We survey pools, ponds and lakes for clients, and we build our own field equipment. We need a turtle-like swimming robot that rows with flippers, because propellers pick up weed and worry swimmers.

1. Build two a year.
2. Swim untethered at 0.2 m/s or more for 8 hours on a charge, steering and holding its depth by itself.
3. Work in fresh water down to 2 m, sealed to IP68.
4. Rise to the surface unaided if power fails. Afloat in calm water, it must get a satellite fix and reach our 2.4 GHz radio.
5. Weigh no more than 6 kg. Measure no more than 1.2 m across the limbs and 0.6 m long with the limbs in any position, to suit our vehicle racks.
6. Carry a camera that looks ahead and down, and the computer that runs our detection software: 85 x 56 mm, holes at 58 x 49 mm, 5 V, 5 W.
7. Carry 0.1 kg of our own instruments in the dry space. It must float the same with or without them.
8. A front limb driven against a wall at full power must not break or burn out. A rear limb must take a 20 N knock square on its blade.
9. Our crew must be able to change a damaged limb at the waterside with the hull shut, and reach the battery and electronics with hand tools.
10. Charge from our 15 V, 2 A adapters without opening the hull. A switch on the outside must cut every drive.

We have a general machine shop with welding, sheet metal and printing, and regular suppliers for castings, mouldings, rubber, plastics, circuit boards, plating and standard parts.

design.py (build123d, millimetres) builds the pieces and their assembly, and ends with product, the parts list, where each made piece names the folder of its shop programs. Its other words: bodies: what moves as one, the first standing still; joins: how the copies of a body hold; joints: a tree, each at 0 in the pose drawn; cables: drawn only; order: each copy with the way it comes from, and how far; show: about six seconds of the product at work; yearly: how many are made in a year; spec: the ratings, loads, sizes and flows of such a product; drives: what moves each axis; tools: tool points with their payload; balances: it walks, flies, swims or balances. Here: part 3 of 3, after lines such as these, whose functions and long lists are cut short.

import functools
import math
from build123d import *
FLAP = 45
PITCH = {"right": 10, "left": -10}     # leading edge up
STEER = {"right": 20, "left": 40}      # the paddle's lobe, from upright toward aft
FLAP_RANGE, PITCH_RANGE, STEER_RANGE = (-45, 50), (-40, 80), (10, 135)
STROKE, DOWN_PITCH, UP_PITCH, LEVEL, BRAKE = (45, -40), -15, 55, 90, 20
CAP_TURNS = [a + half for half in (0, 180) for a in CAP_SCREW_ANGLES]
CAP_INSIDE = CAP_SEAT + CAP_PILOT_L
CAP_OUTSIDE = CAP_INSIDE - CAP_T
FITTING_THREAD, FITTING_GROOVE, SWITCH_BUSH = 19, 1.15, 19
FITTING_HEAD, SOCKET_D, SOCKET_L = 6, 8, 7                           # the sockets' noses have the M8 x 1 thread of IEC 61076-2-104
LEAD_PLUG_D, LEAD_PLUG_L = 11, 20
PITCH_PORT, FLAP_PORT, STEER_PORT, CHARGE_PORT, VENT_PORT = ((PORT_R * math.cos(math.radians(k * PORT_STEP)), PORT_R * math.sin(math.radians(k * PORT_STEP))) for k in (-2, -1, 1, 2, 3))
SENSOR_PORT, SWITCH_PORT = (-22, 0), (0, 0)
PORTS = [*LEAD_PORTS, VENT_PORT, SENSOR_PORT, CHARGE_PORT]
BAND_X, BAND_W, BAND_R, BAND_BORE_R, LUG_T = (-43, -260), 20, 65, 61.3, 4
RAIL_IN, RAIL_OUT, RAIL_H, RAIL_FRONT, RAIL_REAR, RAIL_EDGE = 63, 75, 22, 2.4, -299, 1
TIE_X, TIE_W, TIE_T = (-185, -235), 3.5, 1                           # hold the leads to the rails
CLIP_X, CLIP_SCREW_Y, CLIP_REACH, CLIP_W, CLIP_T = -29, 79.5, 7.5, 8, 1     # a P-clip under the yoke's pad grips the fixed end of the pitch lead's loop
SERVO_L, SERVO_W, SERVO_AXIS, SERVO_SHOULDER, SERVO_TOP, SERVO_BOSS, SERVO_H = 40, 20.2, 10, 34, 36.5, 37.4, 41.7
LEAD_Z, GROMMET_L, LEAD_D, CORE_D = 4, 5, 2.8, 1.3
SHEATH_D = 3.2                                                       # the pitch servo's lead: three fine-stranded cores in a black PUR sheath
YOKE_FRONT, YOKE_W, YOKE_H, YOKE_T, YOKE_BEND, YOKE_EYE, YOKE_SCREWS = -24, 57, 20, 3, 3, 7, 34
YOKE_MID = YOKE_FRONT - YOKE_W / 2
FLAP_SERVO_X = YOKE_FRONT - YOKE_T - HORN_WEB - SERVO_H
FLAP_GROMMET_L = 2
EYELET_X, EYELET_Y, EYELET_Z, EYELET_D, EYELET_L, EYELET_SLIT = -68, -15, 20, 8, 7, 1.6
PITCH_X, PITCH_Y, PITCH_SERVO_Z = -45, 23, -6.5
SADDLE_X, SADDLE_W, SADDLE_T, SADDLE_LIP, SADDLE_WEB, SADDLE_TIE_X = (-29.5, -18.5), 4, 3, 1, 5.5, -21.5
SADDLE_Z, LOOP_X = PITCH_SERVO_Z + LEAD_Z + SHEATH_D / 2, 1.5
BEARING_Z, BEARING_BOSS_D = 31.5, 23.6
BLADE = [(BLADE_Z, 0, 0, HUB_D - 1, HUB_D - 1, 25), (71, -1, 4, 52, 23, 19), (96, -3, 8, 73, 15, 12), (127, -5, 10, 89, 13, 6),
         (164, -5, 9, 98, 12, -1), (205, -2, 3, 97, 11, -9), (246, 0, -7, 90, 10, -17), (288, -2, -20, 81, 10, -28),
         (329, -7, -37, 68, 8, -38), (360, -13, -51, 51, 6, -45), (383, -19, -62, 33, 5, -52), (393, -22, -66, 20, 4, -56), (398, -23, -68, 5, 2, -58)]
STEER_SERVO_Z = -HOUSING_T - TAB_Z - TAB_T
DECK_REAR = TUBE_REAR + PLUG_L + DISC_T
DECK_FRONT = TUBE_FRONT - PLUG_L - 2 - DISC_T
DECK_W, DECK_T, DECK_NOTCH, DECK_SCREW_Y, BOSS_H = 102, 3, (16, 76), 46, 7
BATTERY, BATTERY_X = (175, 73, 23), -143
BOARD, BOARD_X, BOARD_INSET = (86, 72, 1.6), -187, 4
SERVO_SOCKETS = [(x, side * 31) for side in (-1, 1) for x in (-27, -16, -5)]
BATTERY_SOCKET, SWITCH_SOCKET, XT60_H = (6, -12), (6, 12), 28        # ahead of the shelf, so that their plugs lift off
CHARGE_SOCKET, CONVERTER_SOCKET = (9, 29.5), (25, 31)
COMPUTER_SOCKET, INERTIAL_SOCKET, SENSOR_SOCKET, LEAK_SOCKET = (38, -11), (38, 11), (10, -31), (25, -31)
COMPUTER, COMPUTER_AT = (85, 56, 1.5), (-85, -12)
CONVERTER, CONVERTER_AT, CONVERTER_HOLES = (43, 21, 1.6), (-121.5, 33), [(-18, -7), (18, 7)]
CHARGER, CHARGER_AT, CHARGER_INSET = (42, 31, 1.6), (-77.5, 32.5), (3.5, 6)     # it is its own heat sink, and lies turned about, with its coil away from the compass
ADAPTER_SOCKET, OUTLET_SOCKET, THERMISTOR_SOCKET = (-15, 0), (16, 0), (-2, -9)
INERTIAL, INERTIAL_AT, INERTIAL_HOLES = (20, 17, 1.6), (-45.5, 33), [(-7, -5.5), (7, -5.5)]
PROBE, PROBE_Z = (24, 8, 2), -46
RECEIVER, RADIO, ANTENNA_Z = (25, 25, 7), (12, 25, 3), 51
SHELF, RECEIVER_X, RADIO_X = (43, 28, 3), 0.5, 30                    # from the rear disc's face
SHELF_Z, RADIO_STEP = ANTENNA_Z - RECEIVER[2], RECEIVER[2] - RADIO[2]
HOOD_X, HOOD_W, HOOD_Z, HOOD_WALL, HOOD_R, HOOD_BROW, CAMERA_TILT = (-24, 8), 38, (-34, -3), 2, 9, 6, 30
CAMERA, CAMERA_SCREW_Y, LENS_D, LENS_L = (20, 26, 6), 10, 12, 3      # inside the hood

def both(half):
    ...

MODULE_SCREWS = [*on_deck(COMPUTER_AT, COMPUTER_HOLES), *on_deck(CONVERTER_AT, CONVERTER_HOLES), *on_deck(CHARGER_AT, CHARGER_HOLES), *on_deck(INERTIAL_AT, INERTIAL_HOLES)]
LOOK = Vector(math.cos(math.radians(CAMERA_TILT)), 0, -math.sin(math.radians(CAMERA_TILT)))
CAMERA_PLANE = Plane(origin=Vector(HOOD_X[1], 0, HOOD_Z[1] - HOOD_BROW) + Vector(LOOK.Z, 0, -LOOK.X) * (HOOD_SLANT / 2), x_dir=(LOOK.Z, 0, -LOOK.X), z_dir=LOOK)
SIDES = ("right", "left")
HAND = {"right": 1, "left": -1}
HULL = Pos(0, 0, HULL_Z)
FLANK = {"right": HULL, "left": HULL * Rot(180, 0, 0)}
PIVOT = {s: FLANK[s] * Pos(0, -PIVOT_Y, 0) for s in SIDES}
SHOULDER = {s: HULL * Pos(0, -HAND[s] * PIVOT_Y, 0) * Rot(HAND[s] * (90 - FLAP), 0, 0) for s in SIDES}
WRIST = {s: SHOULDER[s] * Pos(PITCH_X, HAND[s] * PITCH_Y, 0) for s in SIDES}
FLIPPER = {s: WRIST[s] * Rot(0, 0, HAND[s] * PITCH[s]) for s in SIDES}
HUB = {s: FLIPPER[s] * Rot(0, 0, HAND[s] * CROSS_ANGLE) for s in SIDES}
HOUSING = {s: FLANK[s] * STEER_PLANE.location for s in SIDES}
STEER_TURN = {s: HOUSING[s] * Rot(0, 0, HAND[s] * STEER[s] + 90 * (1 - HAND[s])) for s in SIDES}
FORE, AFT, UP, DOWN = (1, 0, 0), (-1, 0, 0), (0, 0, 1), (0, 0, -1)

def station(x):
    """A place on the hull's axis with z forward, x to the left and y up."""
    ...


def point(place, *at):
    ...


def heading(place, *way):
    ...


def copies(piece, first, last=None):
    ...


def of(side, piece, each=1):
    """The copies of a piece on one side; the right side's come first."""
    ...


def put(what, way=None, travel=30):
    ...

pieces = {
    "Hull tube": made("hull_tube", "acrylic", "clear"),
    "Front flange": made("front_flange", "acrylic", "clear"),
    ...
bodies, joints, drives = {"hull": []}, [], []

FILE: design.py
# The dome is bonded with two-part acrylic cement; the other glued pieces stick by adhesive tape.
joins = [["Dome-1", "Front flange-1", "glue"], ["Trim strip-1", "Hull tube-1", "glue"],
         *[[stuck, "Rear disc-1", "glue"] for stuck in ("Satellite receiver-1", "Radio-1", "Leak probe-1")],
         *[[insert, "Rear disc-1", "press"] for insert in copies("Tray insert", 1, 4)],
         *[[f"Clamp liner-{k}", f"Clamp half-{k}", "glue"] for k in range(1, 5)],
         *[[f"Clamp liner-{k}", "Hull tube-1", "clamp"] for k in range(1, 5)],
         *[[strap_copy, held, "tie"] for strap_copy in copies("Battery strap", 1, 2) for held in ("Battery-1", "Deck-1")]]
limb_steps, mount_steps = [], []

for s in SIDES:
    one = lambda piece: of(s, piece)[0]
    cradle, blade = f"{s.title()} cradle-1", f"{s.title()} flipper-1"
    outer_rings, inner_rings = of(s, "Bearing outer ring", 2), of(s, "Bearing inner ring", 2)
    block_screws = [*of(s, "Block screw", 2), *of(s, "Long block screw", 2)]
    out, span, stalk = heading(FLANK[s], 0, -1, 0), heading(SHOULDER[s], *UP), heading(HOUSING[s], *UP)
    root, behind, over = heading(SHOULDER[s], *DOWN), heading(HOUSING[s], *DOWN), heading(SHOULDER[s], 0, HAND[s], 0)

    bodies[f"{s} shoulder"] = [cradle, *map(one, ("Flap servo", "Idler insert", "Idler pin", "Idler screw", "End screw", "Pitch servo", "Lead tie", "Bearing block", "Bearing spacer")),
                               *outer_rings, *of(s, "Case screw", 2), *block_screws]
    bodies[f"{s} flipper"] = [blade, *inner_rings, *map(one, ("Pitch output", "Hub", "Hub screw", "Blade spigot", "Blade dowel", "Cross screw")), *of(s, "Collar screw", 4)]
    bodies[f"{s} paddle"] = [*map(one, ("Rear paddle", "Stalk", "Stalk pin", "Steering output", "Steering horn", "Steering spline screw")), *of(s, "Drive screw", 2)]

    joints += [{"name": f"{s} flap", "type": "hinge", "on": "hull", "moves": f"{s} shoulder", "at": point(PIVOT[s], YOKE_MID, 0, 0),
                "axis": [-HAND[s], 0, 0], "range": [a - FLAP for a in FLAP_RANGE]},
               {"name": f"{s} pitch", "type": "hinge", "on": f"{s} shoulder", "moves": f"{s} flipper", "at": point(WRIST[s], 0, 0, BEARING_Z),
                "axis": heading(SHOULDER[s], 0, 0, HAND[s]), "range": [a - PITCH[s] for a in PITCH_RANGE]},
               {"name": f"{s} steer", "type": "hinge", "on": "hull", "moves": f"{s} paddle", "at": point(HOUSING[s], 0, 0, 0),
                "axis": heading(HOUSING[s], 0, 0, HAND[s]), "range": [a - STEER[s] for a in STEER_RANGE]}]
    drives += [{"joint": f"{s} {axis}", "by": [one(f"{unit} servo"), one(f"{unit} output")], "rated": 0.96, "peak": 3.0, "speed": 300}
               for axis, unit in (("flap", "Flap"), ("pitch", "Pitch"), ("steer", "Steering"))]

    joins += [*[[insert, one("Rail"), "press"] for insert in (*of(s, "Clamp insert", 4), *of(s, "Yoke insert", 2), one("Latch insert"))],
              *[[insert, one("Rear housing"), "press"] for insert in (*of(s, "Lap insert", 2), *of(s, "Tab insert", 4))],
              *[[cable_tie, one("Rail"), "tie"] for cable_tie in of(s, "Cable tie", 2)], [one("Lead tie"), cradle, "tie"],
              [one("Idler insert"), cradle, "press"], [one("Idler bush"), one("Yoke"), "press"],
              *[[ring, one("Bearing block"), "press"] for ring in outer_rings],
              [one("Blade dowel"), one("Blade spigot"), "press"], [one("Stalk bush"), one("Rear housing"), "press"],
              *[[one("Stalk pin"), one(pinned), "press"] for pinned in ("Stalk", "Rear paddle")]]

    lug_inserts = of(s, "Clamp insert", 4)
    limb_steps += [
        {"group": f"{s} block", "steps": [
            put(one("Bearing block")), put([outer_rings[0], inner_rings[0]], span), put(one("Bearing spacer"), span), put([outer_rings[1], inner_rings[1]], span)]},
        {"group": f"{s} spigot", "steps": [put(one("Blade spigot")), put(one("Blade dowel"), span)]},
        # The block lies loose on its pilot until the hub is on the spline; its screws are tightened after that.
        {"group": f"{s} shoulder", "steps": [
            put(cradle), put(one("Idler insert"), AFT), put([one("Flap servo"), one("Flap output")], root, 60), put(one("End screw"), span), put(of(s, "Case screw", 2), FORE),
            put([one("Pitch servo"), one("Pitch output")], over, 40), put(f"@{s} block", span), put(one("Hub"), span), put(one("Hub screw"), span),
            put(block_screws, root, 40), put(f"@{s} spigot", span), put(of(s, "Collar screw", 4), span), put(one("Flap horn"), FORE),
            {"put": [one("Lead tie")], "in_place": "tied"}]},
        {"group": f"{s} yoke", "steps": [put(one("Yoke")), put(one("Idler bush"), FORE, 10)]},
        {"group": f"{s} rail", "steps": [
            put(one("Rail")), put(lug_inserts[0::2], heading(FLANK[s], *DOWN)), put(lug_inserts[1::2], heading(FLANK[s], *UP)), put(one("Latch insert"), FORE),
            put(of(s, "Yoke insert", 2), out), put(f"@{s} yoke", out), put(of(s, "Yoke screw", 2), out, 50)]},
        {"group": f"{s} steering servo", "steps": [
            put([one("Steering servo"), one("Steering output")]), put(one("Steering horn"), stalk), put([one("Steering spline screw"), *of(s, "Drive screw", 2)], stalk)]},
        # The paddle is swung to and fro, so that the stalk's slot centres the servo, before the tab screws are tightened.
        {"group": f"{s} rear drive", "steps": [
            put(one("Rear housing")), put(of(s, "Lap insert", 2), out), put(of(s, "Tab insert", 4), behind), put(one("Stalk bush"), behind, 50),
            put(one("Stalk"), behind, 70), put(one("Rear paddle"), stalk), put(one("Stalk pin"), heading(STEER_TURN[s], *FORE)),
            put(f"@{s} steering servo", behind), {"put": of(s, "Tab screw", 4), "path": [[12 * v for v in behind], [0, 0, 30]]}]}]
    mount_steps += [
        put(one("Latch"), FORE, 70), put(one("Latch screw"), FORE),
        put(f"@{s} rear drive", AFT, 80), put(of(s, "Lap screw", 2), out),
        put(f"@{s} shoulder", out, 60), put(of(s, "Horn screw", 4), FORE), put(one("Flap spline screw"), FORE),
        put(one("Idler pin"), AFT), put(one("Idler screw"), AFT),
        put(blade, span), put(one("Cross screw"), heading(HUB[s], 0, -HAND[s], 0), 40),
        put(one("Lead clip"), DOWN, 15), put(one("Clip screw"), DOWN, 15), put(of(s, "Lead plug", 3), AFT, 10), {"put": of(s, "Cable tie", 2), "in_place": "tied"}]

# Each servo is centred at 1500 us before its horn or hub goes on. The O-rings are stretched on, and both flanges go in with the vent open.
# To reach battery, fuses and boards: open the vent, undo the six plugs and the four lap screws, slide the rear drives off, lever the rear flange
# out at its notches and draw the tray aft. Tube, clamps and shoulders stay as they are.
look = list(LOOK)
order = [
    {"group": "cap", "steps": [
        put("Rear cap-1"), put(copies("Port seal", 1, len(PORTS)), AFT), put([*copies("Lead socket", 1, 6), "Vent-1", "Depth sensor-1", "Charging socket-1"], AFT),
        put(copies("Bulkhead nut", 1, len(PORTS)), FORE), put("Switch seal-1", FORE), put("Main switch-1", FORE, 40), put("Switch nut-1", AFT)]},
    {"group": "deck", "steps": [
        put("Deck-1"), put("Battery-1", DOWN), {"put": copies("Battery strap", 1, 2), "in_place": "wound"},
        put(["Power board-1", "Charger board-1", "Computer-1", "Converter-1", "Inertial unit-1"], UP), put([*copies("Board screw", 1, 4), *copies("Module screw", 1, len(MODULE_SCREWS))], UP)]},
    {"group": "camera", "steps": [
        put("Camera hood-1"), {"put": ["Camera-1"], "path": [[-v * (LENS_L + 0.3) for v in look], [-40, 0, 0]]}, put(copies("Camera screw", 1, 2), look)]},
    {"group": "keel", "steps": [put("Ballast-1"), put(copies("Ballast pillar", 1, 2), AFT)]},
    {"group": "bow", "steps": [put("Front disc-1"), put("Payload weight-1", AFT), put("Trim weight-1", AFT), put(copies("Trim screw", 1, 2), FORE)]},
    {"group": "flange", "steps": [put("Rear flange-1"), put(copies("Plug seal", 3, 4), FORE)]},
    {"group": "tray", "steps": [
        put("Rear disc-1"), put(copies("Tray insert", 1, 4), AFT),
        put("Leak probe-1", FORE), put("@keel", FORE), put(copies("Pillar screw", 1, 2), AFT), put(["Satellite receiver-1", "Radio-1"], UP),
        put("@deck", FORE, 230), put("@bow", FORE), put(copies("Ballast screw", 1, 2), FORE), put(copies("Deck screw", 1, 4), UP),
        put("@camera", FORE), put("Hood screw-1", (0, -1, 0)), put("Hood screw-2", (0, 1, 0)),
        put("@flange", AFT), put(copies("Tray washer", 1, 4), AFT), put(copies("Tray screw", 1, 4), AFT, 40),
        put("Face seal-1", AFT), put("@cap", AFT, 40),
        *[put(f"Nut plate-{k}", heading(station(0) * Rot(0, 0, a), *FORE), 15) for k, a in enumerate(CAP_TURNS, 1)],
        put(copies("Cap washer", 1, 6), AFT), put(copies("Cap screw", 1, 6), AFT)]},
    {"group": "nose", "steps": [put("Front flange-1"), put("Dome-1", FORE), put(copies("Plug seal", 1, 2), AFT)]},
    *[{"group": f"clamp {k}", "steps": [put(f"Clamp half-{k}"), put(f"Clamp liner-{k}", DOWN if k < 3 else UP, 60)]} for k in range(1, 5)],
    *limb_steps,
    put("Hull tube-1"),
    put(["@clamp 1", "@clamp 2"], UP, 70), put("@right rail", (0, -1, 0)), put("@left rail", (0, 1, 0)),
    put([*copies("Clamp screw", 1, 4)[1::2], *copies("Clamp screw", 5, 8)[0::2]], UP),
    put(["@clamp 3", "@clamp 4"], DOWN, 70),
    put([*copies("Clamp screw", 1, 4)[0::2], *copies("Clamp screw", 5, 8)[1::2]], DOWN),
    put("@nose", FORE, 40), put("@tray", AFT, 330),
    *mount_steps, put("Trim strip-1", DOWN)]

# Supply rails
#   7.4 V, 19.5 A at stall: battery > J1 > 25 A fuse F1 > main switch in the rear cap (J2) > all below. The switch cuts every drive.
#   7.4 V, 3.1 A each: a 3.3 A resettable fuse (F2 to F7) > J3 to J8 > socket and plug in the rear cap > flap, pitch or steering servo. Each servo
#       holds its own driver, potentiometer and stall cut-out, has no brake, and takes its pulses from the PCA9685 on the power board.
#       There are no pulses until the computer enables them, nor once its watchdog has reset it; it starts the servos one after another.
#   15 V, 1.4 A from an outside adapter: socket in the rear cap > charger board (blocking diode, LT3652) > J14 > 3.3 A resettable fuse F9 > F1 > battery.
#       The charger gives 2 A, then holds 8.31 V (4.16 V a cell, 4.20 at its tolerance's end) and its timer ends the charge after 14.5 hours.
#       It charges only while the pack's thermistor, wired to it, reads 0 to 40 C; the main switch is left off. The diode keeps the socket's pins dead.
#   5 V, 3 A: 2 A resettable fuse F8 > J9 > converter > computer > camera (ribbon), satellite receiver (serial lead) and radio (USB lead; it is on only at the surface).
#   3.3 V, 0.1 A: regulator on the power board > pulse driver, battery gauge, inertial unit (J11), depth sensor (J12), leak probe (J13).
#       J10 takes their I2C bus, the leak signal and the pulse driver's enable to the computer.
#   At cruise: flap servos 8.2 W, the other four 1.5 W, computer, camera and sensors 6.3 W. Nine tenths of the pack's 148 Wh last 8.3 hours.
def cable(d, colour, *through):
    return {"d": d, "finish": f"{colour} rubber", "through": list(through)}


def servo_lead(*through):
    """Three cores laid in a triangle along one way: pulse, plus and minus."""
    spots, cores, side = [Vector(*p[1]) for p in through], {"white": [], "red": [], "black": []}, Vector(0.1, -0.5, 1)
    for k, (body, _, *way) in enumerate(through):
        ahead = (Vector(*way[0]) if way else (spots[k + 1] - spots[k]).normalized() + (spots[k] - spots[k - 1]).normalized()).normalized()
        side = (side - ahead * side.dot(ahead)).normalized()
        for turn, points in enumerate(cores.values()):
            at = spots[k] + side.rotate(Axis((0, 0, 0), ahead), 120 * turn) * (LEAD_D - CORE_D) / 2
            points.append([body, [round(v, 2) for v in at], [round(v, 3) for v in ahead]])
    return [cable(CORE_D, colour, *points) for colour, points in cores.items()]


def via(body, place, at, way=None):
    return [body, point(place, *at), *([heading(place, *way)] if way else [])]


def aboard(x, y, z, way=None):
    return via("hull", HULL, (x, y, z), way)


def plugged(socket, height, shift=0):
    """The last stretch of a lead, straight down into a socket of the power board."""
    x, y = BOARD_X + socket[0], socket[1] + shift
    return [aboard(x, y, BOSS_H + height, DOWN), aboard(x, y, BOSS_H + BOARD[2], DOWN)]


def on_charger(socket, height, x=0, y=0, way=DOWN):
    """The end of a lead, straight down into a socket of the charger board or straight up out of it."""
    return [aboard(CHARGER_AT[0] - socket[0] + x, CHARGER_AT[1] - socket[1] + y, BOSS_H + z, way) for z in sorted((height, CHARGER[2]), reverse=way == DOWN)]


def into_plug(port, side):
    return aboard(CAP_OUTSIDE - FITTING_HEAD - 1 - LEAD_PLUG_L, side * port[0], port[1], FORE)


def from_port(port, side=1, shift=0):
    return aboard(CAP_OUTSIDE + FITTING_THREAD, side * port[0] + shift, port[1], FORE)


def over_into(socket, shift):
    """A heavy wire's arch over its XT60 plug."""
    x, y, top, r = BOARD_X + socket[0], socket[1] + shift, BOSS_H + BOARD[2] + XT60_H, 11
    arch = [aboard(x - r + r * math.sin(a), y, top + r * math.cos(a), (math.cos(a), 0, -math.sin(a))) for a in map(math.radians, (-30, 0, 30, 60))]
    return [aboard(x - 29, y, top - 3), *arch, *plugged(socket, top - BOSS_H, shift)]


def half_turn(start, end):
    """The bight of a lead that leaves one grip forward and comes back into the other."""
    a, b = (Vector(LOOP_X, *grip[1][1:]) for grip in (start, end))
    across, ahead = (a - b) / 2, Vector((a - b).length / 2, 0, 0)
    return [[grip[0], [round(v, 2) for v in (a + b) / 2 + across * math.cos(t) + ahead * math.sin(t)],
             [round(v, 3) for v in (ahead * math.cos(t) - across * math.sin(t)).normalized()]] for grip, t in zip((start, end, end, end), map(math.radians, (45, 90, 135, 180)))]


# The pitch lead flexes only between the cradle's saddle and the rail's clip, in a loop 90 long ahead of the yoke. The two grips stand 26 to 48 apart
# over the flap's range, so the loop only opens and closes, on a radius of 12 or more, and is never taut.
# From the clip aft it lies still, outside the sweep of the flap lead.
cables = []
for s in SIDES:
    n, arm, beside = -HAND[s], f"{s} shoulder", RAIL_OUT + SHEATH_D / 2
    steer_socket, flap_socket, pitch_socket = SERVO_SOCKETS[3 * SIDES.index(s):][:3]
    on_cradle = lambda x, y, z, way=None: via(arm, SHOULDER[s], (x, HAND[s] * y, z), way)
    on_saddle = [on_cradle(x, PITCH_Y, PITCH_SERVO_Z + LEAD_Z, FORE) for x in (PITCH_X + SERVO_AXIS + GROMMET_L, SADDLE_X[1])]
    in_clip = [aboard(CLIP_X + x, n * (CLIP_SCREW_Y + CLIP_REACH), -YOKE_H / 2 - CLIP_T - SHEATH_D / 2, AFT) for x in both(-CLIP_W / 2)]
    along_rail = lambda z: [aboard(x, n * beside, z, AFT) for x in (*TIE_X, BAND_X[1] - BAND_W / 2)]
    cables += [
        *servo_lead(
              on_cradle(FLAP_SERVO_X + LEAD_Z, 0, -SERVO_AXIS - FLAP_GROMMET_L, DOWN), on_cradle(-66, -7, -18.5), on_cradle(-65, -15, -13), on_cradle(-62, -20.5, -2),
              on_cradle(-55, -17, 9), on_cradle(-55, -15, 16), *[on_cradle(EYELET_X + x, EYELET_Y, EYELET_Z, AFT) for x in (6, -6)],
              aboard(-105, n * 120, -2), aboard(-150, n * 87, -5), *along_rail(-6),
              aboard(-285, n * 77.5, -8.5), aboard(-298, n * 73.5, -14.5), aboard(-311, n * 57, -18), aboard(-328, n * 40, -20.5), into_plug(FLAP_PORT, n)),
        *servo_lead(from_port(FLAP_PORT, n), aboard(-259, n * 29, -15), aboard(-245, n * 33, 0), aboard(-233, n * 36, 18), aboard(-214, n * 35, 29), *plugged(flap_socket, 15)),
        cable(SHEATH_D, "black", *on_saddle, *half_turn(on_saddle[1], in_clip[0]), *in_clip,
              aboard(-55, n * 89, -19), aboard(-76, n * 86, -23), aboard(-105, n * 79, -17), aboard(-145, n * 77.5, -11), *along_rail(-9.3),
              aboard(-283, n * 76, -13), aboard(-293, n * 68, -17), aboard(-302, n * 56, -23), aboard(-314, n * 45, -29), aboard(-334, n * 27, -33), into_plug(PITCH_PORT, n)),
        *servo_lead(from_port(PITCH_PORT, n), aboard(-261, n * 15, -27), aboard(-248, n * 24, -11), aboard(-241, n * 25, 10), aboard(-228, n * 25, 28), aboard(-204, n * 28, 32),
                    *plugged(pitch_socket, 16)),
        *servo_lead(
              via("hull", HOUSING[s], (SERVO_AXIS + GROMMET_L, 0, STEER_SERVO_Z + LEAD_Z), FORE),
              aboard(-298.5, n * 36, 5), aboard(-301, n * 43, 16), aboard(-318, n * 46, 21), aboard(-329, n * 37, 21), into_plug(STEER_PORT, n)),
        *servo_lead(from_port(STEER_PORT, n), aboard(-260, n * 27, 19.5), aboard(-245, n * 27.5, 20), aboard(-220, n * 31, 25, FORE), *plugged(steer_socket, 12))]

HEADER_Y, HEADER_Z = COMPUTER_AT[1] + 24.5, BOSS_H + COMPUTER[2] + 8.5
TERMINAL_Z = BOSS_H + CONVERTER[2] + 9
on_header = lambda x: aboard(x, HEADER_Y, HEADER_Z, DOWN)
for colour, pole in (("red", 1), ("black", -1)):
    y = BATTERY_SOCKET[1] + 3.6 * pole
    cables += [
        cable(3.5, colour, aboard(BATTERY_X - BATTERY[0] / 2, y, -19, AFT), aboard(-243, y, -7, UP), aboard(-243, y, 13, UP), aboard(-231, y, 25, FORE), *over_into(BATTERY_SOCKET, 3.6 * pole)),
        cable(3.5, "red", aboard(CAP_INSIDE + 23, SWITCH_PORT[0], SWITCH_PORT[1] - 9 * pole, FORE), aboard(-243, 4 + 2 * pole, 7 - 7 * pole), aboard(-231, 10 + 3.6 * pole, 21 - 2 * pole),
              *over_into(SWITCH_SOCKET, 3.6 * pole)),
        cable(1.6, colour, aboard(CONVERTER_AT[0] - 17, CONVERTER_AT[1] + 3 - 2.5 * pole, TERMINAL_Z, UP), aboard(-149, 34 - 2 * pole, 29 + pole),
              *plugged((CONVERTER_SOCKET[0] - 1.25 * pole, CONVERTER_SOCKET[1]), 13)),
        cable(1.6, colour, aboard(CONVERTER_AT[0] + 17, CONVERTER_AT[1] - 3 + 2.5 * pole, TERMINAL_Z, UP), aboard(-94, 22 + 2 * pole, 26), aboard(-64, 16 + 2 * pole, 26), on_header(-54 + 1.3 * pole)),
        cable(1.8, colour, from_port(CHARGE_PORT, shift=pole), aboard(-257, 11 + pole, 31.5), aboard(-222, 20 + pole, 35), aboard(-190, 24 + pole, 38), aboard(-130, 27, 38 + pole),
              aboard(-78, 30 - 1.5 * pole, 34), *on_charger(ADAPTER_SOCKET, 15, y=-2 * pole)),
        cable(1.6, colour, *on_charger(OUTLET_SOCKET, 12, y=1.25 * pole, way=UP), aboard(-108, 32.5 + 1.25 * pole, 32), aboard(-163, 30.5 + 1.25 * pole, 35 - pole),
              *plugged((CHARGE_SOCKET[0] + 2 * pole, CHARGE_SOCKET[1]), 17)),
        cable(1, "white", aboard(BATTERY_X - BATTERY[0] / 2, pole - 3, -19, AFT), aboard(-239, pole - 3, -9, UP), aboard(-239, pole - 3, 10, UP), aboard(-225, pole - 2, 24),
              aboard(-175, pole + 1, 30), aboard(-150, pole + 18, 27), aboard(-125, pole + 30, 24), aboard(-100, pole + 38, 25), aboard(-83, pole + 40, 26), *on_charger(THERMISTOR_SOCKET, 12, x=pole))]
cables += [
    cable(2, "grey", aboard(-61, HEADER_Y, HEADER_Z, UP), aboard(-72, 8, 27), aboard(-135, -8, 30), *plugged(COMPUTER_SOCKET, 14)),
    cable(2, "grey", aboard(INERTIAL_AT[0], INERTIAL_AT[1] + 5, BOSS_H + INERTIAL[2] + 6, UP), aboard(-51, 32, 28), aboard(-72, 21, 31), aboard(-138, 14, 32), *plugged(INERTIAL_SOCKET, 14)),
    cable(2, "grey", aboard(DECK_REAR + RECEIVER_X + RECEIVER[0] / 2, RECEIVER[1] / 2, SHELF_Z + 2, (0, 1, 0)), aboard(-230, 20.5, 45, FORE), aboard(-200, 21, 42),
          aboard(-170, 21, 41), aboard(-135, 16, 39), aboard(-85, 12, 33), on_header(-69)),
    cable(2.5, "black", aboard(DECK_REAR + RADIO_X + RADIO[0], 0, ANTENNA_Z - RADIO[2] / 2, FORE), aboard(-175, 0, 45), aboard(-152, 1, 34), aboard(-140, 4, 20),
          aboard(COMPUTER_AT[0] - 43.75, COMPUTER_AT[1] + 19, BOSS_H + COMPUTER[2] + 8, FORE)),
    cable(2, "grey", from_port(SENSOR_PORT), aboard(-260, -21, 6), aboard(-246, -20.5, 24), aboard(-222, -21, 35), aboard(-190, -26, 36), *plugged(SENSOR_SOCKET, 16)),
    cable(1.6, "grey", aboard(DECK_REAR + 1, -PROBE[0] / 2, PROBE_Z, (0, -1, 0)), aboard(-247, -24, -41), aboard(-243, -32, -28), aboard(-239, -36, -10), aboard(-238.5, -36.5, 3),
          aboard(-228, -42, 15), aboard(-173, -37, 28), *plugged(LEAK_SOCKET, 12)),
    cable(0.5, "white", via("hull", HULL * CAMERA_PLANE.location, (0, 0, -HOOD_WALL - CAMERA[2]), DOWN), aboard(-21, 0, -10), aboard(-26.5, 0, -2), aboard(-30, -1, 8),
          aboard(-50, -14, 20), aboard(-80, -26, 21), aboard(COMPUTER_AT[0] - 3, COMPUTER_AT[1] - 16, BOSS_H + COMPUTER[2] + 5.5, DOWN))]


def stroke(flap, pitch, right, left, seconds):
    steer = {"right": right, "left": left}
    return {"move": {f"{s} {axis}": angle for s in SIDES for axis, angle in (("flap", flap - FLAP), ("pitch", pitch - PITCH[s]), ("steer", steer[s] - STEER[s]))}, "seconds": seconds}


product = {
    "name": "Turtle-like swimming robot",
    "yearly": 2,
    "pieces": pieces,
    "bodies": bodies,
    "joins": joins,
    "joints": joints,
    "drives": drives,
    "tools": [{"on": "Deck-1", "at": point(HULL, DECK_FRONT, 0, 0), "payload_kg": 0.1},
              *[{"on": f"{s.title()} flipper-1", "at": point(FLIPPER[s], BLADE[-1][1], HAND[s] * BLADE[-1][2], BLADE[-1][0]), "payload_kg": 0.1} for s in SIDES]],
    "balances": True,
    "cables": cables,
    "order": order,
    "show": [stroke(STROKE[0], DOWN_PITCH, LEVEL, LEVEL, 0.6), stroke(STROKE[1], DOWN_PITCH, LEVEL, LEVEL, 1.1), stroke(STROKE[1], UP_PITCH, LEVEL, LEVEL, 0.4),
             stroke(STROKE[0], UP_PITCH, BRAKE, LEVEL, 1.1), stroke(STROKE[0], DOWN_PITCH, BRAKE, LEVEL, 0.4), stroke(STROKE[1], DOWN_PITCH, LEVEL, BRAKE, 1.1),
             stroke(STROKE[1], UP_PITCH, LEVEL, BRAKE, 0.4), stroke(FLAP, UP_PITCH, *STEER.values(), 1.1)],
    "spec": {"grams": 5000, "volts": 7.4, "watts": 16, "ip": 68, "run_hours": 8,
             # A stalled flap servo on a full battery, a knock on the blade's edge, and one on a paddle; estimates.
             "loads": [*[{"on": "Right flipper-1", "newtons": newtons, "way": heading(FLIPPER["right"], *way), "at": point(FLIPPER["right"], x, y, z)}
                         for newtons, way, (z, x, y, *_) in ((12, (0, 1, 0), BLADE[7]), (8, AFT, BLADE[-2]))],
                       {"on": "Rear paddle-1", "newtons": 20, "way": heading(STEER_TURN["right"], *FORE), "at": point(STEER_TURN["right"], 0, 70, 106.5)}]},
}
